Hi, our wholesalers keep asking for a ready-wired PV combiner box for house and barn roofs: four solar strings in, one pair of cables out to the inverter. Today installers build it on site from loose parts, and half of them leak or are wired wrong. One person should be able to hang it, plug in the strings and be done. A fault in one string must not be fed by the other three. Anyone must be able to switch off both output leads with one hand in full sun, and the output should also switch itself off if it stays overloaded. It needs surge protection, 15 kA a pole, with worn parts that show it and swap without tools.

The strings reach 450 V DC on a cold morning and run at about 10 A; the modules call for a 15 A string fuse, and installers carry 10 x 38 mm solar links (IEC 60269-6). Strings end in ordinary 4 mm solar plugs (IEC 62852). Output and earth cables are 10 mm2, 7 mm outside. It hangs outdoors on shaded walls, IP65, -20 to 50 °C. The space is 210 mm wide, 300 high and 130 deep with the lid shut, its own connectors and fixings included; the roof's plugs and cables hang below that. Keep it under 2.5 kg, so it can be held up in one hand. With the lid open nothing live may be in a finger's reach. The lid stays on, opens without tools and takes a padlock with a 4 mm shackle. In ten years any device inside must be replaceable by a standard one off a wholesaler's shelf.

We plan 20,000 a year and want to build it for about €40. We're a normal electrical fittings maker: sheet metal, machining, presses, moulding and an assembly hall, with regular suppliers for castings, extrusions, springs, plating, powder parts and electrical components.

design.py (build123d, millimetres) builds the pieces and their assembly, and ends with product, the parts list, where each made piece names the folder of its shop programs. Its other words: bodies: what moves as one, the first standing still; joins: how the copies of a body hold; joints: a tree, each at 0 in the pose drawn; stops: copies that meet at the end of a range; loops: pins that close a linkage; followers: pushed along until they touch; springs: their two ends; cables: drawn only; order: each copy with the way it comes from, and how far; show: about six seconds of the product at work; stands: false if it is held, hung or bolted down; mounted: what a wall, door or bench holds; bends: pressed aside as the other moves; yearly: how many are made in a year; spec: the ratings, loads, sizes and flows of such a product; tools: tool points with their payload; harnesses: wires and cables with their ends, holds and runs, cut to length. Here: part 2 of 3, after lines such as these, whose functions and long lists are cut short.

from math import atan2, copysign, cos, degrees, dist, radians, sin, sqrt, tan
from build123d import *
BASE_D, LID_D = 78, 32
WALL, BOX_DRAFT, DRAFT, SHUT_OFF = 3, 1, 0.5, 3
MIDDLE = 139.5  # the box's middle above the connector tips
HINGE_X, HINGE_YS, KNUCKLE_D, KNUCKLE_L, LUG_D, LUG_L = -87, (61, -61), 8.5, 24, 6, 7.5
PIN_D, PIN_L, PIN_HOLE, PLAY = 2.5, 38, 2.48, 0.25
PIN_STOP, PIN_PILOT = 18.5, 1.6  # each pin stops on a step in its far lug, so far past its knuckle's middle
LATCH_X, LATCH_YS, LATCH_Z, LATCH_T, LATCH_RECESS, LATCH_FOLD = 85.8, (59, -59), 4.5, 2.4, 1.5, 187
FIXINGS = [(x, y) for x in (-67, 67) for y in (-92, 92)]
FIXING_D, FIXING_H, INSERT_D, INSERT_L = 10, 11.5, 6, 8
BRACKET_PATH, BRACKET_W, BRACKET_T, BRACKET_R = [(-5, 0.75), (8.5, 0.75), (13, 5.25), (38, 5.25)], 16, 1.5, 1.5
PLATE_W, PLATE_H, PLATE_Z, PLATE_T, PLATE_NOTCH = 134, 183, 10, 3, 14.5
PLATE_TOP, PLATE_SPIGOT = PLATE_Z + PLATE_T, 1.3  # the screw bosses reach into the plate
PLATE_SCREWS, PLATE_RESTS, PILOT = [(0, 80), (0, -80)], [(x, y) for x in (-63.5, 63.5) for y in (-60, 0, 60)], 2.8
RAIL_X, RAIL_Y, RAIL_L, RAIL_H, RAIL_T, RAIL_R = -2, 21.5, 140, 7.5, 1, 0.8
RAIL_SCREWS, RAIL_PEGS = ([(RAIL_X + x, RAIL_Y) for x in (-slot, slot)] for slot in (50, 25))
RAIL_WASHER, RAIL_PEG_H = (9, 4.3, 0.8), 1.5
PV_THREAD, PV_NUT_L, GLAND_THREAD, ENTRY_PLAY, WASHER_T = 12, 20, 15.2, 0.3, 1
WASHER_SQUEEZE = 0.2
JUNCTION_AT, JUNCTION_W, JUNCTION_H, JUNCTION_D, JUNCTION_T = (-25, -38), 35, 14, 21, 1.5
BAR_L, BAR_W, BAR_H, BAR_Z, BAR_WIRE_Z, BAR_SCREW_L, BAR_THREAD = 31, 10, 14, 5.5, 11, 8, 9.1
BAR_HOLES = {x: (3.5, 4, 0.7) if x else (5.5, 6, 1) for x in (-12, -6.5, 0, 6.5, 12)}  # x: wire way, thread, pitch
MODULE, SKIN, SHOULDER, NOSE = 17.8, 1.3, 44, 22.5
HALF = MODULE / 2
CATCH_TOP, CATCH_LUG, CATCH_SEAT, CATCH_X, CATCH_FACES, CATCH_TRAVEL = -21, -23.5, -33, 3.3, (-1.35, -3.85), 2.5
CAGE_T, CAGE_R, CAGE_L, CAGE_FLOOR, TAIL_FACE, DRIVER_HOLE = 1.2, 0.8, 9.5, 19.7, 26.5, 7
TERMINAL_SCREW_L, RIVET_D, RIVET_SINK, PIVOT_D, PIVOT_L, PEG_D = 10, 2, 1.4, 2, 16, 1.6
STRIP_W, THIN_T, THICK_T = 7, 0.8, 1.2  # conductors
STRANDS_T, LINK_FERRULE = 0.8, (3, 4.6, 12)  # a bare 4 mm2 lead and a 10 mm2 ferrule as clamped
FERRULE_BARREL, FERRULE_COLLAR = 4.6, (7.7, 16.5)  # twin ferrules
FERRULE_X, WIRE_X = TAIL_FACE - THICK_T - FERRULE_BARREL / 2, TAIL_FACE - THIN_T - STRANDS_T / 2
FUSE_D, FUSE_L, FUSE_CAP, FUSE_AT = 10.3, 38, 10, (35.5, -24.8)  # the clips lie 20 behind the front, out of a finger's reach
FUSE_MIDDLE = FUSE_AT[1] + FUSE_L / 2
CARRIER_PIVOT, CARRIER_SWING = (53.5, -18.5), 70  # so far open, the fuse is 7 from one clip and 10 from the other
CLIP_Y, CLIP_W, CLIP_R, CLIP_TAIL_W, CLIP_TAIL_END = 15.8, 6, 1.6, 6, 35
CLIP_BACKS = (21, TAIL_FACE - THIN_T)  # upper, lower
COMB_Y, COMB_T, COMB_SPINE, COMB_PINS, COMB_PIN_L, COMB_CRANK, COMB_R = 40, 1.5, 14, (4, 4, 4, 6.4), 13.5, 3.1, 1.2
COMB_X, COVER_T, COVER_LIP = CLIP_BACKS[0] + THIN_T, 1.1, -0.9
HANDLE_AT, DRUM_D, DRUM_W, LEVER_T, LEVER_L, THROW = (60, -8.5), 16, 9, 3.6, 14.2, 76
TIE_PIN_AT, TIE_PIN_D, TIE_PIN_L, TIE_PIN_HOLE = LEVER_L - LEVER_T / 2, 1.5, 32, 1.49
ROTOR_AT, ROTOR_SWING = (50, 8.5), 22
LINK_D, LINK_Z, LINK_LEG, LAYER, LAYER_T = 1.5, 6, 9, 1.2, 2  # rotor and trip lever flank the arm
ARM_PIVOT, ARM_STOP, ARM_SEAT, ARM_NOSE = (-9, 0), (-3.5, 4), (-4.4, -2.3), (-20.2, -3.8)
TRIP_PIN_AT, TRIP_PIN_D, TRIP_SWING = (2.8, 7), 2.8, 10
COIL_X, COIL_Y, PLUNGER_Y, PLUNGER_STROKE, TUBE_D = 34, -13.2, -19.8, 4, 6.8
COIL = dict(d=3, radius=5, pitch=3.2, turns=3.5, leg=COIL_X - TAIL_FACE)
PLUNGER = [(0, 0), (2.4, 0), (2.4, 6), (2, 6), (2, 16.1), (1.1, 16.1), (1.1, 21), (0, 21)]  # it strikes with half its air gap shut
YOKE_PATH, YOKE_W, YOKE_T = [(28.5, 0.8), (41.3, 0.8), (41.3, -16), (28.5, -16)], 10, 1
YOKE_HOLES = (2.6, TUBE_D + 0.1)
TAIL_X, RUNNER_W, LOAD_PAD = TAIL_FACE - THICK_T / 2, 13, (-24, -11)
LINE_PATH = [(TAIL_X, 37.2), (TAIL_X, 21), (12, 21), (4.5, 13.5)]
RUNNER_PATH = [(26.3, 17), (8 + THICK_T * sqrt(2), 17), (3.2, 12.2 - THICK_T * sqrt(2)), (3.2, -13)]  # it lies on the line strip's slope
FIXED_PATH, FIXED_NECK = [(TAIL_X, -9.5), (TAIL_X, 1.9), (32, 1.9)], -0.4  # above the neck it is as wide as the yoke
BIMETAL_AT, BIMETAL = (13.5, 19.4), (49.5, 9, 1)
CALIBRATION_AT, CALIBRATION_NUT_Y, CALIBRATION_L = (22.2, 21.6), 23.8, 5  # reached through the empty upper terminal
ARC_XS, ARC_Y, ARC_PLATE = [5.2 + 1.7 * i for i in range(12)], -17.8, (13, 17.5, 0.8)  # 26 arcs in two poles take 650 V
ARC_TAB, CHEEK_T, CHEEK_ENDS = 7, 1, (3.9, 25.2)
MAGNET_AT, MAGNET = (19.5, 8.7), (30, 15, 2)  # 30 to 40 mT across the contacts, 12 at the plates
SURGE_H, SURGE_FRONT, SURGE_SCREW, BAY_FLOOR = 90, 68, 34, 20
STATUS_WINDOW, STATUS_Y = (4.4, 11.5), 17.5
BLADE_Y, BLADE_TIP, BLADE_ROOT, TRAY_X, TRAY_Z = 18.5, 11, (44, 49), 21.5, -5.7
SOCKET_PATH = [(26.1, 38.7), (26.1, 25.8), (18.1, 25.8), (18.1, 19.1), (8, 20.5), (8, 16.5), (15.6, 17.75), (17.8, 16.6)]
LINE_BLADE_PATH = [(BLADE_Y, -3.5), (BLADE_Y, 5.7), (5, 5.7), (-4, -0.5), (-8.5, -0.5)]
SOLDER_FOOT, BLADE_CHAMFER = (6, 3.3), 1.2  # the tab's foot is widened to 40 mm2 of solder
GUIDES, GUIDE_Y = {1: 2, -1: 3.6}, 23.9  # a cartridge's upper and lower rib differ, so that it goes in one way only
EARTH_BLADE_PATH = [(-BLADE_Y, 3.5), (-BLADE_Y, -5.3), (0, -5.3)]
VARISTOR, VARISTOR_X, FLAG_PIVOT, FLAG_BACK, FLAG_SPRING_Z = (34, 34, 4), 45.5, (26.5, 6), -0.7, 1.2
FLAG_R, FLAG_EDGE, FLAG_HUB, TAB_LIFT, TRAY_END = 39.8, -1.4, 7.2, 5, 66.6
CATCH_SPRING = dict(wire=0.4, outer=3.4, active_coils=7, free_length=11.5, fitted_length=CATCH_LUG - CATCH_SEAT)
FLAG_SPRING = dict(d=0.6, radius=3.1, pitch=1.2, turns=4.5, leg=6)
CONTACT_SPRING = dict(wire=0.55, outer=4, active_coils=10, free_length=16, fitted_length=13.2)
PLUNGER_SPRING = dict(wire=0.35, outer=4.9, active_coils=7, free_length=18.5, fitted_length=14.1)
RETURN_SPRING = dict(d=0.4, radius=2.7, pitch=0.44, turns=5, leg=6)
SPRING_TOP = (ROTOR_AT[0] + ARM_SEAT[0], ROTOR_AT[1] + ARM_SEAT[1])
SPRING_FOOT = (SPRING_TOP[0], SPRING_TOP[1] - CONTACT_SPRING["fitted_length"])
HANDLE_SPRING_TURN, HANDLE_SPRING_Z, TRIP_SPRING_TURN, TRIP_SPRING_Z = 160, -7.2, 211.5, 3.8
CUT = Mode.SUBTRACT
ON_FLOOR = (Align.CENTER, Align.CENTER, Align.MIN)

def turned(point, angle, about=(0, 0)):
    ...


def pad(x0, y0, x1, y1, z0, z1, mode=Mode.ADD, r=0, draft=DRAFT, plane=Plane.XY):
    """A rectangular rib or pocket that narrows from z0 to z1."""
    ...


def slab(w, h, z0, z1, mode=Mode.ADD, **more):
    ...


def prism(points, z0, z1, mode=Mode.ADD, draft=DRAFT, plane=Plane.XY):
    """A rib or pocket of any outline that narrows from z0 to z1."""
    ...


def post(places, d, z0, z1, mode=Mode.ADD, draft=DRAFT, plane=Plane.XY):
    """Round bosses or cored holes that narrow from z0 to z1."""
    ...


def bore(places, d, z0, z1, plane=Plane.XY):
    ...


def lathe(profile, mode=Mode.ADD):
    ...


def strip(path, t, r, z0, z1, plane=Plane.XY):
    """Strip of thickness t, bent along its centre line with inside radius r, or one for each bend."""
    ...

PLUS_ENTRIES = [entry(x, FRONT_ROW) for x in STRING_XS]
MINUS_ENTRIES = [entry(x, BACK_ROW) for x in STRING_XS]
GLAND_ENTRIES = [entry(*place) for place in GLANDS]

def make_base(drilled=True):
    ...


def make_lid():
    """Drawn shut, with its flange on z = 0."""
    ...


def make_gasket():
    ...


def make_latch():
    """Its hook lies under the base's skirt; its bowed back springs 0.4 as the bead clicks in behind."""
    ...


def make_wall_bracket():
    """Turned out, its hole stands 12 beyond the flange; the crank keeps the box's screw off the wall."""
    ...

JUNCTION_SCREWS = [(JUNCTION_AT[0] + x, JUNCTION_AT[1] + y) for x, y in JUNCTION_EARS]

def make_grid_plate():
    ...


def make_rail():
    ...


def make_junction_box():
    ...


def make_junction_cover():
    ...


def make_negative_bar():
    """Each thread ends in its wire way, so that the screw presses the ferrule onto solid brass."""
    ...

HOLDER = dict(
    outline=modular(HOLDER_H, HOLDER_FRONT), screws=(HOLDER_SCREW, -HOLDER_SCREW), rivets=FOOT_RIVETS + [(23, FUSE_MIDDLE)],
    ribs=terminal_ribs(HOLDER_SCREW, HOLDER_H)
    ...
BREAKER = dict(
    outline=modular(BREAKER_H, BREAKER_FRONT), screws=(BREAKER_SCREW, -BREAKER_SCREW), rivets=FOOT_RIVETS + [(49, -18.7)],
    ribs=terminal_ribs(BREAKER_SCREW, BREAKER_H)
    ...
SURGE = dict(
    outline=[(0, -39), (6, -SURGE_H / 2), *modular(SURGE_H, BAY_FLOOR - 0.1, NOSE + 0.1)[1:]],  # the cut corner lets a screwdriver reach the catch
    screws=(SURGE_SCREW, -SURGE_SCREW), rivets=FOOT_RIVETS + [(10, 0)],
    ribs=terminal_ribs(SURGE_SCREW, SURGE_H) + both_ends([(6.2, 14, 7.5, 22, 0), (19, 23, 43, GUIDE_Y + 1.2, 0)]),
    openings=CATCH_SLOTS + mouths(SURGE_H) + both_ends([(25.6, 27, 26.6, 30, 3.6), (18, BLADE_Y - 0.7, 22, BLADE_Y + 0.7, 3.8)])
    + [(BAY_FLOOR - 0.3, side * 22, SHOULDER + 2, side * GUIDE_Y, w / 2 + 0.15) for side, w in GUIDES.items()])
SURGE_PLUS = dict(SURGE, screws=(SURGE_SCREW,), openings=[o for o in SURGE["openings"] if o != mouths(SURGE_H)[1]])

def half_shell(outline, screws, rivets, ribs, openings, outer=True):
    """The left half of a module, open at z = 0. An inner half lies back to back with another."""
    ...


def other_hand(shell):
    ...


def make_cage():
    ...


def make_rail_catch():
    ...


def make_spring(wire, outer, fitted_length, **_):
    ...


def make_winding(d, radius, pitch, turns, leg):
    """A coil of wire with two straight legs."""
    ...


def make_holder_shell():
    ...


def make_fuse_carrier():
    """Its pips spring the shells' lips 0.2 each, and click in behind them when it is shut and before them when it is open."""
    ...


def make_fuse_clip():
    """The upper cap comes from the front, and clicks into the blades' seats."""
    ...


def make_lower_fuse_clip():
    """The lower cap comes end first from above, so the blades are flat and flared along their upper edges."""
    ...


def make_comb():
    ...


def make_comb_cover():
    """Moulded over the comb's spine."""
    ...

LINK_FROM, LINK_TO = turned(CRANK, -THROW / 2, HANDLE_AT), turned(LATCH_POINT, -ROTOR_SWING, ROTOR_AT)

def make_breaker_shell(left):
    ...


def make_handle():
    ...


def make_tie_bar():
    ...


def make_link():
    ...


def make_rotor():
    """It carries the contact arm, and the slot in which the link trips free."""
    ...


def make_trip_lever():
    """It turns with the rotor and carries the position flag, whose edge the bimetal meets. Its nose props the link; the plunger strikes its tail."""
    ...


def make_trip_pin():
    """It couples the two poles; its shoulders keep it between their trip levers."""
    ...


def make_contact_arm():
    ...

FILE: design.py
def make_line_strip():
    """Upper terminal and seat of the bimetal."""
    with BuildPart() as line:
        strip(LINE_PATH, THICK_T, THICK_T, -STRIP_W / 2, STRIP_W / 2)
    return line.part


def make_arc_runner():
    """It takes the arc from the open arm's horn, 1 away, and leads it under the bimetal to the back of the chute."""
    with BuildPart() as runner:
        strip(RUNNER_PATH, THICK_T, THICK_T, -STRIP_W / 2, STRIP_W / 2)
    return runner.part


def make_fixed_contact():
    """Carrier of the contact tip, and front arc runner."""
    with BuildPart() as contact:
        strip(FIXED_PATH, THICK_T, THICK_T, -YOKE_W / 2, YOKE_W / 2)
        pad(TAIL_FACE - THICK_T, FIXED_PATH[0][1], TAIL_FACE, FIXED_NECK, -RUNNER_W / 2, RUNNER_W / 2, draft=0)
    return contact.part


def make_load_strip():
    with BuildPart() as load:
        pad(-RUNNER_W / 2, LOAD_PAD[0], RUNNER_W / 2, LOAD_PAD[1], 0, THICK_T, draft=0)
        pad(-STRIP_W / 2, -LINE_PATH[0][1], STRIP_W / 2, LOAD_PAD[1], 0, THICK_T, draft=0)
        fillet(load.edges().filter_by(Axis.Z), 0.6)
    return load.part


def make_bimetal():
    length, width, t = BIMETAL
    with BuildPart() as bimetal:
        pad(0, -width / 2, length, width / 2, 0, t, r=0.5, draft=0)
    return bimetal.part


def make_contact_tip():
    with BuildPart() as tip:
        slab(4, 5, 0, 1, r=0.5, draft=0)
    return tip.part


def make_yoke():
    with BuildPart() as yoke:
        strip(YOKE_PATH, YOKE_T, YOKE_T, -YOKE_W / 2, YOKE_W / 2)
        for (_, y), d in zip(YOKE_PATH[1:3], YOKE_HOLES):
            bore([(0, COIL_X)], d, y - 1, y + 1, Plane.ZX)
    return yoke.part


def make_coil_tube():
    top = YOKE_PATH[0][1] - YOKE_T / 2 - PLUNGER_Y
    with BuildPart() as tube:
        post([(0, 0)], TUBE_D, top, -1.2)
        post([(0, 0)], 5.45, top, 0, CUT)
    return tube.part


def make_plunger():
    with BuildPart() as plunger:
        lathe(PLUNGER)
    return plunger.part


def make_arc_plate():
    width, height, t = ARC_PLATE
    with BuildPart() as plate:
        with BuildSketch() as outline:
            Rectangle(width, height, align=(Align.CENTER, Align.MIN))
            Polygon((0, height - 7), (3.5, height), (-3.5, height), align=None, mode=CUT)
            fillet(outline.vertices(), 0.6)
            with Locations((-width / 2, height / 2), (width / 2, height / 2)):
                RectangleRounded(2 * CHEEK_T, ARC_TAB, 0.4)
        extrude(amount=t)
    return plate.part


def make_chute_cheek():
    """The plates' tabs are pressed into two of these, and the chute goes into its pole as one pack."""
    _, height, t = ARC_PLATE
    with BuildPart() as cheek:
        pad(CHEEK_ENDS[0], ARC_Y, CHEEK_ENDS[1], ARC_Y + height - 1, 0, CHEEK_T, draft=0)
        with Locations(*[(x, ARC_Y + height / 2) for x in ARC_XS]):
            Box(t, ARC_TAB - 0.06, 2 * CHEEK_T, mode=CUT)
    return cheek.part


# ---- Surge protector
BRIDGE_WINDOW = (7.5, -26.4, 26.7, -15.8)  # the earth bridge passes through the frame's web


def screw_recess(lean=SHUT_OFF):
    with BuildSketch(Plane.YZ.offset(SHOULDER - 0.3).rotated((0, -lean, 0))) as oval:
        with Locations((SURGE_SCREW, 0)):
            SlotOverall(14, 9)
    return extrude(oval.sketch, 1, mode=CUT)


def surge_half(sizes, outer):
    with BuildPart() as shell:
        add(half_shell(**sizes, outer=outer))
        screw_recess(SHUT_OFF if outer else 0)
    return shell.part


def make_surge_shell(left):
    return surge_half(SURGE_PLUS, True) if left else other_hand(surge_half(SURGE, True))


def pole_notch():
    with BuildSketch(Plane.YZ.offset(SHOULDER - 2.5)) as vee:
        Polygon((SURGE_H / 2 - 1.4, 0), (SURGE_H / 2 + 1, -1.8), (SURGE_H / 2 + 1, 1.8), align=None)
    return extrude(vee.sketch, 30, mode=CUT)


def make_surge_frame():
    x0, y0, x1, y1 = BRIDGE_WINDOW
    with BuildPart() as frame:
        with Locations((0, 0, -HALF)):
            add(surge_half(SURGE, False))
        with Locations((0, 0, HALF)):
            add(other_hand(surge_half(SURGE_PLUS, False)))
        pad(x0, y0, BAY_FLOOR - SKIN - 0.1, y1, -SKIN, SKIN, CUT, draft=0)
        pad(x0, y0, x1, y0 + THIN_T + 0.4, -SKIN, SKIN, CUT, draft=0)
        pole_notch()
    return frame.part


def make_surge_clip():
    with BuildPart() as clip:
        strip(SOCKET_PATH, THIN_T, THIN_T, -STRIP_W / 2, STRIP_W / 2)
    return clip.part


BRIDGE_EDGE = 23.5  # the bridge narrows here to the one earth terminal


def make_earth_bridge():
    with BuildPart() as bridge:
        strip(SOCKET_PATH, THIN_T, THIN_T, -MODULE - STRIP_W / 2, STRIP_W / 2)
        pad(BRIDGE_EDGE, NOSE, SHOULDER, SURGE_H / 2, -STRIP_W / 2, -2 * MODULE, CUT, draft=0)
    return bridge.part


def sleeve_window(side, mode=CUT):
    return pad(-6, TRAY_X - 0.1, 6, TRAY_X + 2, side * (NOSE - 1.6), side * (NOSE + 30), mode, draft=-3, plane=Plane.ZX)


def make_cartridge_sleeve():
    (h, w), y = STATUS_WINDOW, STATUS_Y
    with BuildPart() as sleeve:
        slab(2 * NOSE - 0.2, MODULE - 0.2, BAY_FLOOR, SURGE_FRONT, r=0.8, plane=Plane.YZ)
        slab(2 * NOSE - 2.6, MODULE - 2.6, BAY_FLOOR, SURGE_FRONT - 1.2, CUT, plane=Plane.YZ)
        pad(y - h / 2, -w / 2, y + h / 2, w / 2, SURGE_FRONT, SURGE_FRONT - 1.2, CUT, draft=10, plane=Plane.YZ)
        for side, rib in GUIDES.items():
            pad(side * (NOSE - 1), -rib / 2, side * (GUIDE_Y - 0.15), rib / 2, BAY_FLOOR, SHOULDER, plane=Plane.YZ)
            sleeve_window(side)
    return sleeve.part


def make_cartridge_tray():
    with BuildPart() as tray:
        pad(TRAY_X, -20.6, 64.8, 20.6, TRAY_Z, TRAY_Z - SKIN)
        pad(TRAY_X, -21, TRAY_X + 1.6, 21, TRAY_Z, 7.4)
        with BuildSketch(Plane.XY.offset(TRAY_Z)):  # barbs
            Polygon((TRAY_X, 20), (TRAY_X + 1.6, 20), (TRAY_X + 1.6, 21), (TRAY_X + 0.5, 21.7), (TRAY_X, 21.7), align=None)
            mirror(about=Plane.XZ)
        extrude(amount=-2 * TRAY_Z, dir=(0, 0, 1), taper=DRAFT)
        for blade in (-BLADE_Y, BLADE_Y):
            pad(TRAY_X - 1, blade - 0.6, TRAY_X + 3, blade + 0.6, 7.4, -STRIP_W / 2, CUT)
        for rib in (2, 10):  # the varistor is glued on them
            pad(31, rib, 60, rib + 2, TRAY_Z, TRAY_Z + THIN_T)
        pad(BLADE_ROOT[0], BLADE_Y - 0.7, BLADE_ROOT[1], BLADE_Y + 0.7, TRAY_Z, -STRIP_W / 2)  # the sprung blade's heel bears here
        back, front = (VARISTOR_X + side * (VARISTOR[0] / 2 + 0.1) for side in (-1, 1))
        pad(back - 1.1, -12, back, 2.5, TRAY_Z, -2)
        pad(front, -13, front + 1.1, -7, TRAY_Z, -2)
        for z in (-2, TRAY_Z - SKIN):  # it stops the flag, and meets the sleeve's front when the cartridge is pushed in
            pad(front, -7.5, TRAY_END, -6, TRAY_Z, z)
        post([FLAG_PIVOT], 3.8, TRAY_Z, FLAG_BACK - 0.1)
        post([FLAG_PIVOT], 1.8, TRAY_Z - SKIN, -2, CUT)
        post([FLAG_PIVOT], 2.2, FLAG_BACK - 0.1, FLAG_HUB - 1)
    return tray.part


def blade_outline(edge=0):
    """The plug blade, with one long edge at the given y."""
    tip, c, far = BLADE_TIP, BLADE_CHAMFER, edge + STRIP_W
    return [(tip + c, far), (tip, far - c), (tip, edge + c), (tip + c, edge), (BLADE_ROOT[1], edge)]


def make_blade(path, r, foot=None):
    """A plug blade whose tab is soldered to one face of the varistor."""
    with BuildPart() as blade:
        strip(path, THIN_T, r, *BLADE_ROOT, Plane.YZ)
        y, (toe, z), side = path[0][0], path[-1], BLADE_ROOT[1]
        prism([*blade_outline(-STRIP_W / 2), (side, STRIP_W / 2)], -y - THIN_T / 2, -y + THIN_T / 2, draft=0, plane=Plane.XZ)
        if foot:
            pad(side, toe, side + foot[0], toe + foot[1], z - THIN_T / 2, z + THIN_T / 2, draft=0)
    return blade.part


def make_status_flag():
    """It rests on the line blade's ramp. When the solder melts it swings out of the window, under the tab and 3.5 past it, and screens the arc off."""
    x, y = FLAG_PIVOT
    with BuildPart() as flag:
        prism([(x, y - 2), (43, FLAG_EDGE), (63.5, FLAG_EDGE), (65.3, y), (64.6, 15), (63.1, 20), (x, y + 2)], FLAG_BACK, FLAG_BACK + 1.5, draft=0)
        post([FLAG_PIVOT], 4.8, FLAG_BACK, FLAG_HUB)
        lug = x + FLAG_SPRING["radius"] + FLAG_SPRING["d"] / 2
        pad(lug, y + 2.5, lug + 1.5, y + 5.5, FLAG_BACK, FLAG_HUB)  # the spring's legs bear on this and on the tray's end
        with BuildSketch(Plane.XY.offset(FLAG_BACK)) as face:
            with Locations(FLAG_PIVOT):
                Circle(FLAG_R)
                Circle(FLAG_R - 1.2, mode=CUT)
            with Locations((TRAY_END, STATUS_Y)):
                Rectangle(10, 5.6, mode=Mode.INTERSECT)
        for top in (-5.5, 5.5):
            extrude(face.sketch, top - FLAG_BACK, taper=DRAFT)
        bore([FLAG_PIVOT], 2.4, -HALF, HALF)
    return flag.part


# ---- Bought parts
def make_pv_connector(male):
    """IEC 62852 panel connector, 4 mm contact; its shoulder lies on z = 0."""
    with BuildPart() as body:
        post([(0, 0)], PV_THREAD, 0, -18, draft=0)
        with BuildSketch():
            RegularPolygon(9.2, 6)
        extrude(amount=4)
        if male:
            Cylinder(6, 36, align=ON_FLOOR)
            with BuildSketch(Plane.XZ):  # guides and loops for the mate's latch arms
                Polygon((4, 4), (8.7, 4), (8.7, 23), (6.5, 24.5), (4, 24.5), align=None)
                Polygon((4, 28.5), (6.5, 28.5), (8.7, 30), (8.7, 36), (4, 36), align=None)
                mirror(about=Plane.YZ)
            extrude(amount=3.8, both=True)
            with Locations((0, 0, 8)), GridLocations(13.8, 7, 2, 2):
                Box(1.6, 13, 3, align=ON_FLOOR, mode=CUT)
            with Locations((0, 0, 26)), GridLocations(13.8, 0, 2, 1):
                Box(1.6, 4.6, 10, align=ON_FLOOR, mode=CUT)
            lathe([(2, 13), (4.05, 13), (4.05, 31), (4.85, 31), (4.85, 36), (0, 36), (0, 22), (2, 22)], CUT)
        else:
            lathe([(0, 4), (7.5, 4), (7.5, 11), (4.6, 11), (4.6, 15.5), (4, 15.5), (4, 33.5), (2.05, 33.5), (2.05, 16), (0, 16)])
            with BuildSketch(Plane.XZ):
                Polygon((6.2, 10), (7.4, 10), (7.4, 18.7), (8.4, 18.7), (7, 22), (6.2, 22), align=None)
                mirror(about=Plane.YZ)
            extrude(amount=2, both=True)
        bore([(0, 0)], 6, -18, -8)
    return body.part


def make_pv_nut():
    with BuildPart() as nut:
        Cylinder(9.2, PV_NUT_L, align=ON_FLOOR)
        fillet(nut.edges().sort_by(Axis.Z)[-1], 2.5)
        with PolarLocations(9.2, 18):
            Box(1.2, 1.4, PV_NUT_L, align=ON_FLOOR, mode=CUT)
        bore([(0, 0)], PV_THREAD, 0, 16)
        Hole(3)
    return nut.part


def make_gland():
    with BuildPart() as gland:
        lathe([(0, -10), (7.6, -10), (7.6, 7), (9, 7), (9, 23), (0, 23)])
        fillet(gland.edges().sort_by(Axis.Z)[-1], 4.5)
        for z, height in ((0, 4), (7, 9)):
            with BuildSketch(Plane.XY.offset(z)):
                RegularPolygon(9.5, 6, major_radius=False, rotation=30)
            extrude(amount=height)
        Hole(4)
    return gland.part


def make_gland_nut():
    with BuildPart() as nut:
        with BuildSketch():
            RegularPolygon(10.5, 6, major_radius=False)
        extrude(amount=5)
        lathe([(GLAND_THREAD / 2, 0), (11.8, 0), (11.8, 4.2), (10.4, 5), (GLAND_THREAD / 2, 5)], Mode.INTERSECT)
    return nut.part


def make_ring(d, hole, height):
    with BuildPart() as ring:
        Cylinder(d / 2, height, align=ON_FLOOR)
        Hole(hole / 2)
    return ring.part


def make_insert():
    with BuildPart() as insert:
        lathe([(2.5, -INSERT_L), (INSERT_D / 2, -INSERT_L), (INSERT_D / 2, 0), (2.5, 0)])
    return insert.part


def make_twin_ferrule():
    """As crimped and clamped: its barrel is square, and its collar takes two wires."""
    with BuildPart() as ferrule:
        slab(FERRULE_BARREL, FERRULE_BARREL, -CAGE_L / 2, FERRULE_COLLAR[0], r=1, draft=0)
        slab(7.8, 12.8, *FERRULE_COLLAR, r=3.6, draft=0)
        slab(7, 12, FERRULE_COLLAR[0] + 1, FERRULE_COLLAR[1], CUT, r=3.2, draft=0)
    return ferrule.part


def make_block(w, h, length, r):
    with BuildPart() as block:
        slab(w, h, 0, length, r=r, draft=0)
    return block.part


def make_fuse():
    with BuildPart() as fuse:
        with Locations((0, 0, 0), (0, 0, FUSE_L - FUSE_CAP)):
            Cylinder(FUSE_D / 2, FUSE_CAP, align=ON_FLOOR)
        Cylinder(FUSE_D / 2 - 0.4, FUSE_L, align=ON_FLOOR)
        ends = fuse.edges().sort_by(Axis.Z)
        chamfer([ends[0], ends[-1]], 0.6)
    return fuse.part


def make_screw(d, length, head_d, head_h, point):
    """Pan head with a cross recess; point: the tip's diameter and length."""
    with BuildPart() as screw:
        lathe([(0, -length), (point[0] / 2, -length), (d / 2, point[1] - length), (d / 2, 0), (head_d / 2, 0), (head_d / 2, head_h), (0, head_h)])
        fillet(screw.edges().sort_by(Axis.Z)[-1], head_h / 2)
        for w, h in ((d, d / 4), (d / 4, d)):
            slab(w, h, head_h, head_h / 2, CUT, draft=10)
    return screw.part


def make_set_screw(d, length):
    with BuildPart() as screw:
        Cylinder(d / 2, length, align=(Align.CENTER, Align.CENTER, Align.MAX))
        chamfer(screw.edges().sort_by(Axis.Z)[0], 0.12 * d)
        with BuildSketch():
            RegularPolygon(d / 4, 6, major_radius=False)
        extrude(amount=-2, mode=CUT)
    return screw.part


def make_calibration_nut():
    with BuildPart() as nut:
        with BuildSketch():
            RegularPolygon(2.75, 6, major_radius=False)
        extrude(amount=2.4)
        Hole(1.5)
    return nut.part


def make_pin(d, length):
    with BuildPart() as pin:
        Cylinder(d / 2, length, align=ON_FLOOR)
        chamfer(pin.edges().filter_by(GeomType.CIRCLE), 0.2)
    return pin.part


def make_rivet(modules):
    grip = modules * MODULE - 2 * RIVET_SINK
    head = [(RIVET_D / 2, 0), (1.75, 0), (1.4, 0.7), (0.7, 1.1), (0, 1.2)]
    with BuildPart() as rivet:
        lathe([(r, -grip - z) for r, z in head[::-1]] + head)
    return rivet.part


# ---- Places
BOX = Pos(0, 0, MIDDLE) * Rot(90, 0, 0)
LID = BOX * Pos(2 * HINGE_X, 0, BASE_D) * Rot(0, 180, 0)
JUNCTION = BOX * Pos(*JUNCTION_AT, PLATE_TOP)
MODULES = [BOX * Pos(RAIL_X + (i - 3.5) * MODULE, RAIL_Y, PLATE_TOP + RAIL_H) * Rot(0, -90, 0) for i in range(8)]
HOLDERS, POLES, BAYS = MODULES[:4], MODULES[4:6], MODULES[6:]
UPWARD, FORWARD, FLIP = Rot(-90, 0, 0), Rot(0, 90, 0), Rot(180, 0, 0)  # the first two turn z up or to the front of a module
COMB = HOLDERS[1] * Pos(COMB_X - COMB_CRANK, COMB_Y, -HALF) * FORWARD
HANDLES = [pole * Pos(*HANDLE_AT) * Rot(0, 0, -THROW / 2) for pole in POLES]
ROTORS = [pole * Pos(*ROTOR_AT) * Rot(0, 0, -ROTOR_SWING) for pole in POLES]
LINK_WAY = degrees(atan2(LINK_TO[1] - LINK_FROM[1], LINK_TO[0] - LINK_FROM[0]))
# Each module's upper terminal, then its lower one
TERMINALS = [m * Pos(0, y) for m, kind in zip(MODULES, 4 * [HOLDER] + 2 * [BREAKER] + [SURGE_PLUS, SURGE]) for y in kind["screws"]]
# A screw bears on a tail and draws its cage up behind it with the wire. At the comb it presses the solid pin onto the tail,
# the seventh through the plus link's ferrule
COMB_FACE = COMB_X + COMB_T
SCREW_TIPS = [t * Pos(x, 0) for t, x in zip(TERMINALS, 3 * [COMB_FACE, TAIL_FACE] + [COMB_FACE + LINK_FERRULE[0]] + 8 * [TAIL_FACE])]
CAGE_FLOORS = (dict.fromkeys((1, 3, 5, 7), CLIP_BACKS[0]) | dict.fromkeys((2, 4, 6, 8, 13, 14), WIRE_X - STRANDS_T / 2)
               | dict.fromkeys((9, 11), FERRULE_X - FERRULE_BARREL / 2))
FEED = TERMINALS[6] * Pos(COMB_FACE + LINK_FERRULE[0] / 2, -CAGE_L / 2) * UPWARD
BRACKETS = [BOX * Pos(x, y) * Rot(0, 0, 180 * (x > 0)) * FLIP for x, y in FIXINGS]
CAGES = [t * Pos(CAGE_FLOORS.get(n, CAGE_FLOOR) - CAGE_FLOOR, 0) for n, t in enumerate(TERMINALS, 1)]  # the installer's three stand open
TAPPING = [Pos(*p, PLATE_TOP + t) for places, t in ((RAIL_SCREWS, RAIL_T + RAIL_WASHER[2]), (JUNCTION_SCREWS, JUNCTION_T), (PLATE_SCREWS, 0)) for p in places]
OUTSIDE, INNER_SIDE = Pos(0, 0, WASHER_T - WASHER_SQUEEZE), Pos(0, 0, -WALL) * FLIP

if __name__ == "__main__":
    def copies(piece, places, within=Pos()):
        return [place * within * piece for place in places]

    def in_box(places):
        return [BOX * place for place in places]

    def pin_foot(y):
        return y - PIN_STOP if y > 0 else y + PIN_STOP - PIN_L

    def rivet_places(modules, kind):
        return [m * Pos(*p, HALF - RIVET_SINK) for m in modules for p in kind["rivets"]]

    holder_shell, return_spring = make_holder_shell(), make_winding(**RETURN_SPRING)
    hinge_pin, pivot_pin = make_pin(PIN_D, PIN_L), make_pin(PIVOT_D, PIVOT_L)
    m5_screw = make_screw(5, TERMINAL_SCREW_L, 9.5, 3.7, (3.8, 0.6))
    assembly = Compound(children=[
        BOX * make_base(),  # Base-1
        LID * make_lid(),  # Lid-1
        LID * make_gasket(),  # Gasket-1
        *copies(make_latch(), [LID * Pos(LATCH_X, y, LATCH_Z) * Rot(0, -a, 0) for y, a in zip(LATCH_YS, (0, LATCH_FOLD))], Rot(90, 0, 0)),  # Latch
        *copies(hinge_pin, [BOX * Pos(HINGE_X, pin_foot(y), BASE_D) for y in HINGE_YS], UPWARD),  # Hinge pin
        *copies(hinge_pin, [LID * Pos(LATCH_X, pin_foot(y), LATCH_Z) for y in LATCH_YS], UPWARD),  # Hinge pin
        *copies(make_insert(), [BOX * Pos(*p) for p in FIXINGS], FLIP),  # Insert
        *copies(make_wall_bracket(), BRACKETS),  # Wall bracket
        *copies(m5_screw, BRACKETS, Pos(0, 0, BRACKET_T)),  # Bracket screw
        BOX * Pos(0, 0, PLATE_Z) * make_grid_plate(),  # Grid plate-1
        BOX * Pos(RAIL_X, RAIL_Y, PLATE_TOP) * make_rail(),  # DIN rail-1
        *copies(make_ring(*RAIL_WASHER), [BOX * Pos(*p, PLATE_TOP + RAIL_T) for p in RAIL_SCREWS]),  # Rail washer
        *copies(make_screw(3.5, 9.5, 6.6, 2.9, (0.7, 2.8)), in_box(TAPPING)),  # Tapping screw
        *copies(make_pv_connector(False), in_box(MINUS_ENTRIES), OUTSIDE),  # Negative connector
        *copies(make_pv_connector(True), in_box(PLUS_ENTRIES), OUTSIDE),  # Positive connector
        *copies(make_ring(16, PV_THREAD, WASHER_T), in_box(MINUS_ENTRIES + PLUS_ENTRIES)),  # Connector washer
        *copies(make_pv_nut(), in_box(MINUS_ENTRIES + PLUS_ENTRIES), INNER_SIDE),  # Connector nut
        *copies(make_gland(), in_box(GLAND_ENTRIES), OUTSIDE),  # Gland
        *copies(make_ring(19, GLAND_THREAD, WASHER_T), in_box(GLAND_ENTRIES)),  # Gland washer
        *copies(make_gland_nut(), in_box(GLAND_ENTRIES), INNER_SIDE),  # Gland nut
        JUNCTION * make_junction_box(),  # Junction box-1
        JUNCTION * Pos(0, 0, BAR_Z) * make_negative_bar(),  # Negative bar-1
        *copies(make_set_screw(4, BAR_SCREW_L), [JUNCTION * Pos(x, 0, BAR_Z + BAR_H) for x in BAR_HOLES if x]),  # Bar screw
        JUNCTION * Pos(0, 0, BAR_Z + BAR_H) * make_set_screw(6, BAR_SCREW_L),  # Main bar screw-1
        JUNCTION * Pos(0, 0, JUNCTION_D) * Rot(90, 0, 0) * make_junction_cover(),  # Junction cover-1
        *copies(make_cage(), CAGES, UPWARD),  # Terminal cage
        *copies(m5_screw, SCREW_TIPS, Pos(TERMINAL_SCREW_L, 0) * FORWARD),  # Terminal screw
        TERMINALS[8] * Pos(FERRULE_X, 0) * UPWARD * make_twin_ferrule(),  # Red twin ferrule-1
        TERMINALS[10] * Pos(FERRULE_X, 0) * UPWARD * make_twin_ferrule(),  # Black twin ferrule-1
        FEED * make_block(*LINK_FERRULE, 0.6),  # Link ferrule-1
        *copies(make_rail_catch(), MODULES),  # Rail catch
        *copies(make_spring(**CATCH_SPRING), MODULES, Pos(CATCH_X, CATCH_SEAT) * UPWARD),  # Catch spring
        *copies(holder_shell, HOLDERS),  # Holder left shell
        *copies(other_hand(holder_shell), HOLDERS),  # Holder right shell
        *copies(make_fuse_carrier(), HOLDERS),  # Fuse carrier
        *copies(pivot_pin, HOLDERS, Pos(*CARRIER_PIVOT, -PIVOT_L / 2)),  # Pivot pin
        *copies(make_fuse(), HOLDERS, Pos(*FUSE_AT) * UPWARD),  # Fuse
        *copies(make_fuse_clip(), HOLDERS, Pos(0, FUSE_MIDDLE + CLIP_Y) * UPWARD),  # Fuse clip
        *copies(make_lower_fuse_clip(), HOLDERS, Pos(0, FUSE_MIDDLE - CLIP_Y) * FLIP * UPWARD),  # Lower fuse clip
        *copies(make_rivet(1), rivet_places(HOLDERS, HOLDER)),  # Short rivet
        COMB * make_comb(),  # Comb busbar-1
        COMB * make_comb_cover(),  # Comb cover-1
        *copies(make_breaker_shell(True), POLES),  # Breaker left shell
        *copies(make_breaker_shell(False), POLES),  # Breaker right shell
        *copies(make_handle(), HANDLES),  # Handle
        HANDLES[0] * Pos(0, 0, -HALF) * Plane.YZ.location * make_tie_bar(),  # Tie bar-1
        HANDLES[0] * Pos(TIE_PIN_AT, 0, -HALF - TIE_PIN_L / 2) * make_pin(TIE_PIN_D, TIE_PIN_L),  # Tie pin-1
        *copies(pivot_pin, HANDLES + ROTORS, Pos(0, 0, -PIVOT_L / 2)),  # Pivot pin
        *copies(make_link(), POLES, Pos(*LINK_FROM, LINK_Z - LINK_LEG) * Rot(0, 0, LINK_WAY)),  # Link
        *copies(make_rotor(), ROTORS),  # Rotor
        *copies(make_contact_arm(), ROTORS, Pos(0, 0, -LAYER_T / 2)),  # Contact arm
        *copies(make_trip_lever(), ROTORS),  # Trip lever
        ROTORS[1] * Pos(*TRIP_PIN_AT, LAYER) * make_trip_pin(),  # Trip pin-1
        *copies(make_spring(**CONTACT_SPRING), POLES, Pos(*SPRING_FOOT) * UPWARD),  # Contact spring
        *copies(return_spring, POLES, Pos(*HANDLE_AT, HANDLE_SPRING_Z) * Rot(0, 0, HANDLE_SPRING_TURN)),  # Return spring
        *copies(return_spring, POLES, Pos(*ROTOR_AT, TRIP_SPRING_Z) * Rot(0, 0, TRIP_SPRING_TURN)),  # Return spring
        *copies(make_line_strip(), POLES),  # Line strip
        *copies(make_arc_runner(), POLES),  # Arc runner
        *copies(make_bimetal(), POLES, Pos(*BIMETAL_AT) * UPWARD),  # Bimetal
        *copies(make_calibration_nut(), POLES, Pos(CALIBRATION_AT[0], CALIBRATION_NUT_Y) * UPWARD * Rot(0, 0, 90)),  # Calibration nut
        *copies(make_set_screw(3, CALIBRATION_L), POLES, Pos(*CALIBRATION_AT) * UPWARD * Pos(0, 0, CALIBRATION_L)),  # Calibration screw
        *copies(make_fixed_contact(), POLES),  # Fixed contact
        *copies(make_contact_tip(), POLES, Pos(ROTOR_AT[0] + ARM_NOSE[0], FIXED_PATH[-1][1] + THICK_T / 2) * UPWARD),  # Contact tip
        *copies(make_yoke(), POLES),  # Yoke
        *copies(make_winding(**COIL), POLES, Pos(COIL_X, COIL_Y) * Plane.ZX.location),  # Trip coil
        *copies(make_coil_tube(), POLES, Pos(COIL_X, PLUNGER_Y) * UPWARD),  # Coil tube
        *copies(make_plunger(), POLES, Pos(COIL_X, PLUNGER_Y) * UPWARD),  # Plunger
        *copies(make_spring(**PLUNGER_SPRING), POLES, Pos(COIL_X, PLUNGER_Y + PLUNGER[2][1]) * UPWARD),  # Plunger spring
        *copies(make_load_strip(), POLES, Pos(TAIL_FACE - THICK_T, 0) * FORWARD),  # Load strip
        *copies(make_arc_plate(), [p * Pos(x - ARC_PLATE[2] / 2, ARC_Y) for p in POLES for x in ARC_XS], FORWARD),  # Arc plate
        *copies(make_chute_cheek(), [p * Pos(0, 0, z) for p in POLES for z in (-ARC_PLATE[0] / 2 - CHEEK_T, ARC_PLATE[0] / 2)]),  # Chute cheek
        *copies(make_block(*MAGNET, 0.3), [p * Pos(*MAGNET_AT) * out for p, out in zip(POLES, (Pos(), FLIP))], Pos(0, 0, HALF - MAGNET[2] - 0.1)),  # Magnet
        *copies(make_rivet(2), rivet_places(POLES[:1], BREAKER) + rivet_places(BAYS[:1], SURGE)),  # Long rivet
        BAYS[0] * make_surge_shell(True),  # Surge left shell-1
        BAYS[0] * Pos(0, 0, -HALF) * make_surge_frame(),  # Surge frame-1
        BAYS[1] * make_surge_shell(False),  # Surge right shell-1
        *copies(make_surge_clip(), BAYS),  # Surge clip
        BAYS[1] * FLIP * make_earth_bridge(),  # Earth bridge-1
        *copies(make_cartridge_sleeve(), BAYS),  # Cartridge sleeve
        *copies(make_cartridge_tray(), BAYS),  # Cartridge tray
        *copies(make_block(*VARISTOR, 3), BAYS, Pos(VARISTOR_X, 0, TRAY_Z + THIN_T)),  # Varistor
        *copies(make_blade(LINE_BLADE_PATH, CLIP_R, SOLDER_FOOT), BAYS),  # Line blade
        *copies(make_blade(EARTH_BLADE_PATH, THIN_T), BAYS),  # Earth blade
        *copies(make_status_flag(), BAYS),  # Status flag
        *copies(make_winding(**FLAG_SPRING), BAYS, Pos(*FLAG_PIVOT, FLAG_SPRING_Z) * Rot(0, 0, 180)),  # Flag spring
    ])


# ---- The product
def at(place, *point):
    return list((place * Pos(*point)).position)


def named(piece, *numbers):
    return [f"{piece}-{n}" for n in numbers]


def made(material, finish, *pieces, **more):
    return {piece: dict(folder=piece.lower().replace(" ", "_"), material=material, finish=finish, **more) for piece in pieces}


def bought(name, material, finish, grams, thread=None):
    part = dict(bought=name, material=material, finish=finish, grams=grams)
    if thread:
        part["threads"] = [thread]
    return part


def thread(male, d, pitch, start, end):
    return {"male": male, "d": d, "pitch": pitch, "from": start, "to": end}


def joint(name, kind, on, place, axis, low, high, **more):
    return dict(name=name, type=kind, on=on, moves=name, at=place, axis=axis, range=[low, high], **more)


def stop(name, value, *between):
    return dict(joint=name, at=value, between=list(between))


def spring(copy, seat, start, body, end):
    return {"copy": copy, "from": [seat, start], "to": [body, end]}


def leg_tips(pole, centre, z, turn):
    radius, leg, rise = RETURN_SPRING["radius"], RETURN_SPRING["leg"], RETURN_SPRING["pitch"] * RETURN_SPRING["turns"]
    return at(pole, *turned((radius, -leg), turn, centre), z), at(pole, *turned((radius, leg), turn, centre), z + rise)


def put(copies, way=None, travel=30, **more):
    step = {"put": copies if isinstance(copies, list) else [copies], **more}
    return step | {"from": way, "travel": travel} if way else step


def group(name, *steps):
    return dict(group=name, steps=list(steps))


LEFT, RIGHT, FRONT, BACK, UP, DOWN = [-1, 0, 0], [1, 0, 0], [0, -1, 0], [0, 1, 0], [0, 0, 1], [0, 0, -1]
WALL_OUT = list((BOX * GLAND_ENTRIES[0]).z_axis.direction)
WALL_IN = [-c for c in WALL_OUT]
LATCH_INWARD, OVERTRAVEL, WIPE = -40, 8.8, 20  # how far a free latch swings in; how far, without play, the rotor turns on and the arm rocks

bodies = {"frame": ["Base-1"], "lid": ["Lid-1", "Gasket-1", *named("Hinge pin", 3, 4)], "upper latch": ["Latch-1"], "lower latch": ["Latch-2"],
          "handle": ["Handle-1", "Handle-2", "Tie bar-1", "Tie pin-1"], "trip": ["Trip lever-1", "Trip lever-2", "Trip pin-1"]}
# The handle is kept on by its crank, past dead centre, with 5 N at the tie bar, and off by its springs
joints = [
    joint("lid", "hinge", "frame", at(BOX, HINGE_X, 0, BASE_D), UP, 0, 180, after={"upper latch": 60}, holds_by="hand"),
    joint("upper latch", "hinge", "lid", at(LID, LATCH_X, LATCH_YS[0], LATCH_Z), DOWN, LATCH_INWARD, LATCH_FOLD, holds_by="hand"),
    joint("lower latch", "hinge", "lid", at(LID, LATCH_X, LATCH_YS[1], LATCH_Z), DOWN, LATCH_INWARD - LATCH_FOLD, 0, holds_by="hand"),
    joint("handle", "hinge", "frame", at(POLES[0], *HANDLE_AT), LEFT, 0, THROW)]
stops = [stop("lid", 0, "Lid-1", "Base-1"), stop("lid", 180, "Lid-1", "Base-1"),
         stop("handle", 0, "Handle-1", "Breaker left shell-1"), stop("handle", THROW, "Handle-1", "Breaker left shell-1")]
joins = [["Gasket-1", "Lid-1", "glue"], ["Junction cover-1", "Junction box-1", "snap"], ["Comb cover-1", "Comb busbar-1", "overmould"],
         *[[pin, "Base-1", "press"] for pin in named("Hinge pin", 1, 2) + named("Insert", 1, 2, 3, 4)],
         *[[pin, "Lid-1", "press"] for pin in named("Hinge pin", 3, 4)]]
bends = [["Gasket-1", "Base-1"]]
springs, loops, followers, braids, devices = [], [], [], [], []

for n, (x, y) in enumerate(FIXINGS, 1):
    bracket = f"Wall bracket-{n}"
    bodies[f"bracket {n}"] = [bracket]
    joints += [joint(f"bracket {n}", "hinge", "frame", at(BOX, x, y), FRONT if x * y < 0 else BACK, 0, 90, holds_by=[f"Bracket screw-{n}", bracket])]
    stops += [stop(f"bracket {n}", angle, bracket, "Base-1") for angle in (0, 90)]

for n, module in enumerate(MODULES, 1):
    bodies[f"catch {n}"] = [f"Rail catch-{n}"]
    joints += [joint(f"catch {n}", "slide", "frame", at(module, CATCH_X, CATCH_TOP), DOWN, 0, CATCH_TRAVEL)]
    springs += [spring(f"Catch spring-{n}", "frame", at(module, CATCH_X, CATCH_SEAT), f"catch {n}", at(module, CATCH_X, CATCH_LUG))]


def catch_steps(n, side=LEFT):
    return [group(f"catch {n}", put(f"Rail catch-{n}"), put(f"Catch spring-{n}", DOWN)), put(f"@catch {n}", side)]


def terminal_steps(n, way):
    return [put(f"Terminal cage-{n}", way), put(f"Terminal screw-{n}", FRONT)]


for n, holder in enumerate(HOLDERS, 1):
    bodies |= {f"carrier {n}": [f"Fuse carrier-{n}"], f"fuse {n}": [f"Fuse-{n}"]}
    joints += [joint(f"carrier {n}", "hinge", "frame", at(holder, *CARRIER_PIVOT), RIGHT, 0, CARRIER_SWING, holds_by=[f"Fuse carrier-{n}", f"Holder left shell-{n}"]),
               joint(f"fuse {n}", "slide", f"carrier {n}", at(holder, *FUSE_AT), UP, 0, FUSE_L + 4, after={f"carrier {n}": CARRIER_SWING},
                     comes_out=True, lifts_off=True)]
    clips = [f"Fuse clip-{n}", f"Lower fuse clip-{n}"]
    bends += [[clip, f"Fuse-{n}"] for clip in clips]
    stops += [stop(f"fuse {n}", 0, f"Fuse-{n}", f"Fuse carrier-{n}")]
    stops += [stop(f"carrier {n}", angle, f"Fuse carrier-{n}", f"Holder left shell-{n}") for angle in (0, CARRIER_SWING)]
    devices += [group(
        f"holder {n}", put(f"Holder right shell-{n}"), *catch_steps(n),
        *[group(f"clip {k}", put(clip), *terminal_steps(k, way)) for clip, k, way in zip(clips, (2 * n - 1, 2 * n), (UP, DOWN))],
        put(f"@clip {2 * n - 1}", LEFT), put(f"@clip {2 * n}", LEFT),
        group(f"carrier {n}", put(f"Fuse carrier-{n}"), put(f"Fuse-{n}", UP, 45)), put(f"@carrier {n}", LEFT), put(f"Pivot pin-{n}", LEFT),
        put(f"Holder left shell-{n}", LEFT), put(named("Short rivet", 3 * n - 2, 3 * n - 1, 3 * n), LEFT))]

poles = []
for n, pole in enumerate(POLES, 1):
    rotor, link, arm, plunger = (f"{name} {n}" for name in ("rotor", "link", "arm", "plunger"))
    bodies |= {rotor: [f"Rotor-{n}"], link: [f"Link-{n}"], arm: [f"Contact arm-{n}"], plunger: [f"Plunger-{n}"]}
    joints += [joint(link, "hinge", "handle", at(pole, *LINK_FROM), LEFT, -112, 0),
               joint(rotor, "hinge", "frame", at(pole, *ROTOR_AT), LEFT, 0, ROTOR_SWING + OVERTRAVEL),
               joint(arm, "hinge", rotor, at(ROTORS[n - 1], *ARM_PIVOT), RIGHT, 0, WIPE),
               joint(plunger, "slide", "frame", at(pole, COIL_X, PLUNGER_Y), UP, 0, PLUNGER_STROKE)]
    loops += [dict(between=[link, rotor], at=at(pole, *LINK_TO), axis=LEFT)]
    followers += [dict(joint=arm, between=[f"Contact arm-{n}", f"Contact tip-{n}"], toward=-1)]
    stops += [stop(rotor, 0, f"Rotor-{n}", f"Breaker right shell-{n}")]
    stops += [stop(plunger, 0, f"Plunger-{n}", f"Coil tube-{n}"), stop(plunger, PLUNGER_STROKE, f"Plunger-{n}", f"Yoke-{n}")]
    fixed, moving = leg_tips(pole, HANDLE_AT, HANDLE_SPRING_Z, HANDLE_SPRING_TURN)
    lever, anchor = leg_tips(pole, ROTOR_AT, TRIP_SPRING_Z, TRIP_SPRING_TURN)
    springs += [spring(f"Contact spring-{n}", "frame", at(pole, *SPRING_FOOT), arm, at(pole, *SPRING_TOP)),
                spring(f"Plunger spring-{n}", "frame", at(pole, COIL_X, YOKE_PATH[0][1] - YOKE_T / 2), plunger, at(pole, COIL_X, PLUNGER_Y + PLUNGER[2][1])),
                spring(f"Return spring-{n}", "frame", fixed, "handle", moving), spring(f"Return spring-{n + 2}", "frame", anchor, "trip", lever)]
    braids += [dict(d=3.2, finish="copper", through=[["frame", at(pole, 46, BIMETAL_AT[1], 2.3), DOWN], [arm, at(ROTORS[n - 1], -15, 2.5, 1), RIGHT]])]
    # Bimetal, runner, tip and yoke are silver-brazed between electrodes, and the coil's legs resistance-welded
    joins += [[f"{a}-{n}", f"{b}-{n}", how] for a, b, how in (
        ("Bimetal", "Line strip", "solder"), ("Arc runner", "Line strip", "solder"), ("Contact tip", "Fixed contact", "solder"),
        ("Yoke", "Fixed contact", "solder"), ("Trip coil", "Fixed contact", "weld"), ("Trip coil", "Load strip", "weld"),
        ("Magnet", "Breaker left shell" if n == 1 else "Breaker right shell", "glue"))]
    plates, cheeks = named("Arc plate", *range((n - 1) * len(ARC_XS) + 1, n * len(ARC_XS) + 1)), named("Chute cheek", 2 * n - 1, 2 * n)
    joins += [[plate, cheeks[0], "press"] for plate in plates] + [[plates[0], cheeks[1], "press"]]
    joins += [["Tie pin-1", f"Handle-{n}", "press"], ["Trip pin-1", f"Trip lever-{n}", "press"]]
    poles += [group(
        f"pole {n}", put(f"Breaker right shell-{n}"), *catch_steps(n + 4),
        group(f"line {n}", put(f"Line strip-{n}"), put(f"Bimetal-{n}", FRONT), put(f"Arc runner-{n}", DOWN), *terminal_steps(2 * n + 7, UP)),
        put(f"@line {n}", LEFT),
        group(f"setting {n}", put(f"Calibration nut-{n}"), put(f"Calibration screw-{n}", UP)), put(f"@setting {n}", LEFT),
        group(f"striker {n}", put(f"Coil tube-{n}"), put(f"Plunger-{n}", UP), put(f"Plunger spring-{n}", UP)),
        group(f"release {n}", put(f"Fixed contact-{n}"), put(f"Contact tip-{n}", UP), put(f"Yoke-{n}", FRONT), put(f"Trip coil-{n}", LEFT),
              put(f"Load strip-{n}", BACK), put(f"@striker {n}", DOWN, 45), *terminal_steps(2 * n + 8, DOWN)), put(f"@release {n}", LEFT),
        group(f"chute {n}", put(cheeks[0]), put(plates, LEFT), put(cheeks[1], LEFT)), put(f"@chute {n}", LEFT),
        put(named("Pivot pin", n + 4, n + 6), LEFT), put(f"Return spring-{n}", LEFT), put(f"Handle-{n}", LEFT), put(f"Rotor-{n}", LEFT),
        group(arm, put(f"Contact arm-{n}"), put(f"Contact spring-{n}", DOWN)), put(f"@{arm}", LEFT),
        put(f"Trip lever-{n}", LEFT), put(f"Return spring-{n + 2}", LEFT), put(f"Link-{n}", LEFT),
        put(f"Breaker left shell-{n}", LEFT), put(f"Magnet-{n}", LEFT if n == 1 else RIGHT))]
joints += [joint("trip", "hinge", "rotor 1", at(POLES[0], *ROTOR_AT), RIGHT, 0, TRIP_SWING)]
devices += [group("breaker", *poles, put("@pole 2"), put("Trip pin-1", LEFT), put("@pole 1", LEFT), put(named("Long rivet", 1, 2, 3), LEFT, 45),
                  put("Tie bar-1", list(HANDLES[0].x_axis.direction)), put("Tie pin-1", LEFT, 45))]
joins += [["Tie pin-1", "Tie bar-1", "press"]]

for n, bay in enumerate(BAYS, 1):
    bodies[f"cartridge {n}"] = [f"{piece}-{n}" for piece in ("Cartridge sleeve", "Cartridge tray", "Varistor", "Line blade", "Earth blade",
                                                             "Status flag", "Flag spring")]
    joints += [joint(f"cartridge {n}", "slide", "frame", at(bay, BAY_FLOOR, 0), FRONT, 0, 30, comes_out=True, holds_by=[f"Surge clip-{n}", f"Line blade-{n}"])]
    joins += [[f"Line blade-{n}", f"Varistor-{n}", "solder"], [f"Earth blade-{n}", f"Varistor-{n}", "solder"],
              [f"Varistor-{n}", f"Cartridge tray-{n}", "glue"], [f"Cartridge sleeve-{n}", f"Cartridge tray-{n}", "snap"]]
    devices += [group(
        f"cartridge {n}", group(f"disc {n}", put(f"Varistor-{n}"), put(f"Line blade-{n}", LEFT), put(f"Earth blade-{n}", RIGHT),
                                put(f"Status flag-{n}", path=[[0, 0, 1.5], [0, -50, 0]])),
        put(f"Cartridge tray-{n}"), put(f"@disc {n}", LEFT), put(f"Flag spring-{n}", LEFT), put(f"Cartridge sleeve-{n}", FRONT, 60))]
devices += [group(
    "surge protector", put("Surge frame-1"), *catch_steps(7), *catch_steps(8, RIGHT),
    group("plus socket", put("Surge clip-1"), *terminal_steps(13, UP)), put("@plus socket", LEFT),
    group("minus socket", put("Surge clip-2"), *terminal_steps(14, UP)), put("@minus socket", RIGHT),
    group("earth socket", put("Earth bridge-1"), *terminal_steps(15, DOWN)), put("@earth socket", RIGHT),
    put("Surge left shell-1", LEFT), put("Surge right shell-1", RIGHT), put(named("Long rivet", 4, 5, 6), LEFT, 45),
    put("@cartridge 1", FRONT, 40), put("@cartridge 2", FRONT, 40))]

order = [
    put("Base-1"), put(named("Insert", 1, 2, 3, 4), BACK), *devices,
    group("panel", put("Grid plate-1"), put("DIN rail-1", FRONT), put("Junction box-1", FRONT), put(named("Rail washer", 1, 2), FRONT),
          put(named("Tapping screw", 1, 2, 3, 4), FRONT), put("Negative bar-1", FRONT), put([*named("Bar screw", 1, 2, 3, 4), "Main bar screw-1"], FRONT),
          *[put(f"@{device}", RIGHT, 150) for device in ("holder 1", "holder 2", "holder 3", "holder 4", "breaker", "surge protector")],
          group("comb", put("Comb busbar-1"), put("Comb cover-1", UP)), put("@comb", UP),  # the cover comes moulded on
          put(["Red twin ferrule-1", "Black twin ferrule-1", "Link ferrule-1"], UP)),  # they go in crimped on their leads
    put("@panel", FRONT, 90), put(named("Tapping screw", 5, 6), FRONT, 90),
    put(named("Connector washer", *range(1, 9)) + named("Gland washer", 1, 2, 3), WALL_OUT),
    put(named("Negative connector", 1, 2, 3, 4) + ["Gland-1"], WALL_OUT),
    put(named("Connector nut", 1, 2, 3, 4) + ["Gland nut-1"], path=[[16 * c for c in WALL_IN], [0, -70, 0]]),
    put("Junction cover-1", FRONT, 70),
    put(named("Positive connector", 1, 2, 3, 4) + named("Gland", 2, 3), WALL_OUT),
    put(named("Connector nut", 5, 6, 7, 8) + named("Gland nut", 2, 3), path=[[16 * c for c in WALL_IN], [0, -70, 0]]),
    group("door", put("Lid-1"), put("Gasket-1", FRONT), put(named("Latch", 1, 2), LEFT), put("Hinge pin-3", UP, 75), put("Hinge pin-4", DOWN, 75)),
    put("@door", LEFT), put("Hinge pin-1", UP, 75), put("Hinge pin-2", DOWN, 75),
    put(named("Wall bracket", 1, 2, 3, 4), BACK), put(named("Bracket screw", 1, 2, 3, 4), BACK)]


def end(copy, place, out, by="screw"):
    return {"on": copy, "by": by, "at": place, "out": out}


def terminal(n):
    """A bare wire's end in terminal n."""
    upper = at(TERMINALS[n - 1])[2] > MIDDLE + RAIL_Y
    return end(f"Terminal cage-{n}", at(TERMINALS[n - 1], WIRE_X, CAGE_L / 2 if upper else -CAGE_L / 2), UP if upper else DOWN)


def twin(colour, n, z):
    return end(f"{colour} twin ferrule-1", at(TERMINALS[n - 1], FERRULE_X, FERRULE_COLLAR[0] + 1, z), UP)


def over(wire_end, y):
    return [*wire_end["at"][:2], MIDDLE + y]


def bar_end(x, y, out):
    return end("Negative bar-1", at(JUNCTION, x, y, BAR_WIRE_Z), out, "ferrule")


def lead(name, net, wire, amps, start, via, finish, after="Red twin ferrule-1", **more):
    """One wire, dressed by hand through points of the box."""
    via = [at(BOX, *p) if isinstance(p, tuple) else p for p in via]
    return dict(name=name, after=after, ends={"a": start, "b": finish}, runs=[{"via": ["a", *via, "b"], "dressed": True}],
                wires=[[net, "a.1", "b.1", wire, amps]], **more)


def crimp(connector, place):
    return end(connector, at(BOX * place, 0, 0, -15), WALL_IN, "ferrule")


# Each string's leads: the free length, then the bends
MINUS_RUNS = [[45, (-50, -61, 26)], [35], [36], [46, (-4, -65, 26)]]
PLUS_RUNS = [[68, (-63, -48, 50)], [69, (-44.5, -48, 50)], [71, (-22, -46, 50)], [73, (-1, -45, 50)]]
harnesses = []
for i, x in enumerate(x for x in BAR_HOLES if x):
    n = i + 1
    harnesses += [lead(f"String {n} minus", "DC-", "2.5 mm2 black", 15, crimp(f"Negative connector-{n}", MINUS_ENTRIES[i]),
                       MINUS_RUNS[i], bar_end(x, -BAR_W / 2, DOWN), "Connector nut-1"),
                  lead(f"String {n} plus", f"PV{n}+", "4 mm2 red", 15, crimp(f"Positive connector-{n}", PLUS_ENTRIES[i]),
                       PLUS_RUNS[i], terminal(2 * n), "Connector nut-5")]
comb_end, plus_end, minus_end = end("Link ferrule-1", at(FEED, 0, 0, CAGE_L), UP), twin("Red", 9, 2.2), twin("Black", 11, 2.2)
# The two links that carry 60 A are 10 mm2, whose thick silicone wants wider bends
harnesses += [
    lead("Plus link", "DC+", "10 mm2 red silicone", 60, comb_end,
         [70, over(comb_end, 66), (-18, 72.5, 47), (-18.5, 82.5, 47), (-12, 89.5, 46), (-2, 89.5, 44.5), over(plus_end, 82.5)], plus_end),
    lead("Minus link", "DC-", "10 mm2 blue silicone", 60, bar_end(0, 0.5, UP),
         [54, (-25, -20.5, 25), (0, -25, 24.5), "tie", 228, (70.5, -38, 19), (70.5, -5, 7.5), (70.5, 52, 7.5), (70.5, 80, 19), over(minus_end, 89)],
         minus_end, holds={"tie": {"tie": "Grid plate-1", "at": at(BOX, 20, -30, PLATE_TOP + 3.4), "along": [1, 0, -0.2]}}),
    lead("Plus surge link", "DC+", "4 mm2 red", 0, twin("Red", 9, -3.3), [84, (10, 96, 45), (42.5, 92, 45)], terminal(13)),
    lead("Minus surge link", "DC-", "4 mm2 black", 0, twin("Black", 11, -3.3), [75, (28, 86, 42), (44, 93, 37), (60, 83, 41)], terminal(14))]

NYLON, CASE = "PA6-GF30 V0", "#e4e4e0 plastic"
product = {
    "name": "Four-string PV combiner box",
    "yearly": 20000,
    "pieces": {
        **made("ABS V0", "#dcdddd plastic", "Base", "Lid", "Latch"),
        **made("ABS V0", "#c9c9c7 plastic", "Grid plate"),
        **made("foam", "black rubber", "Gasket"),
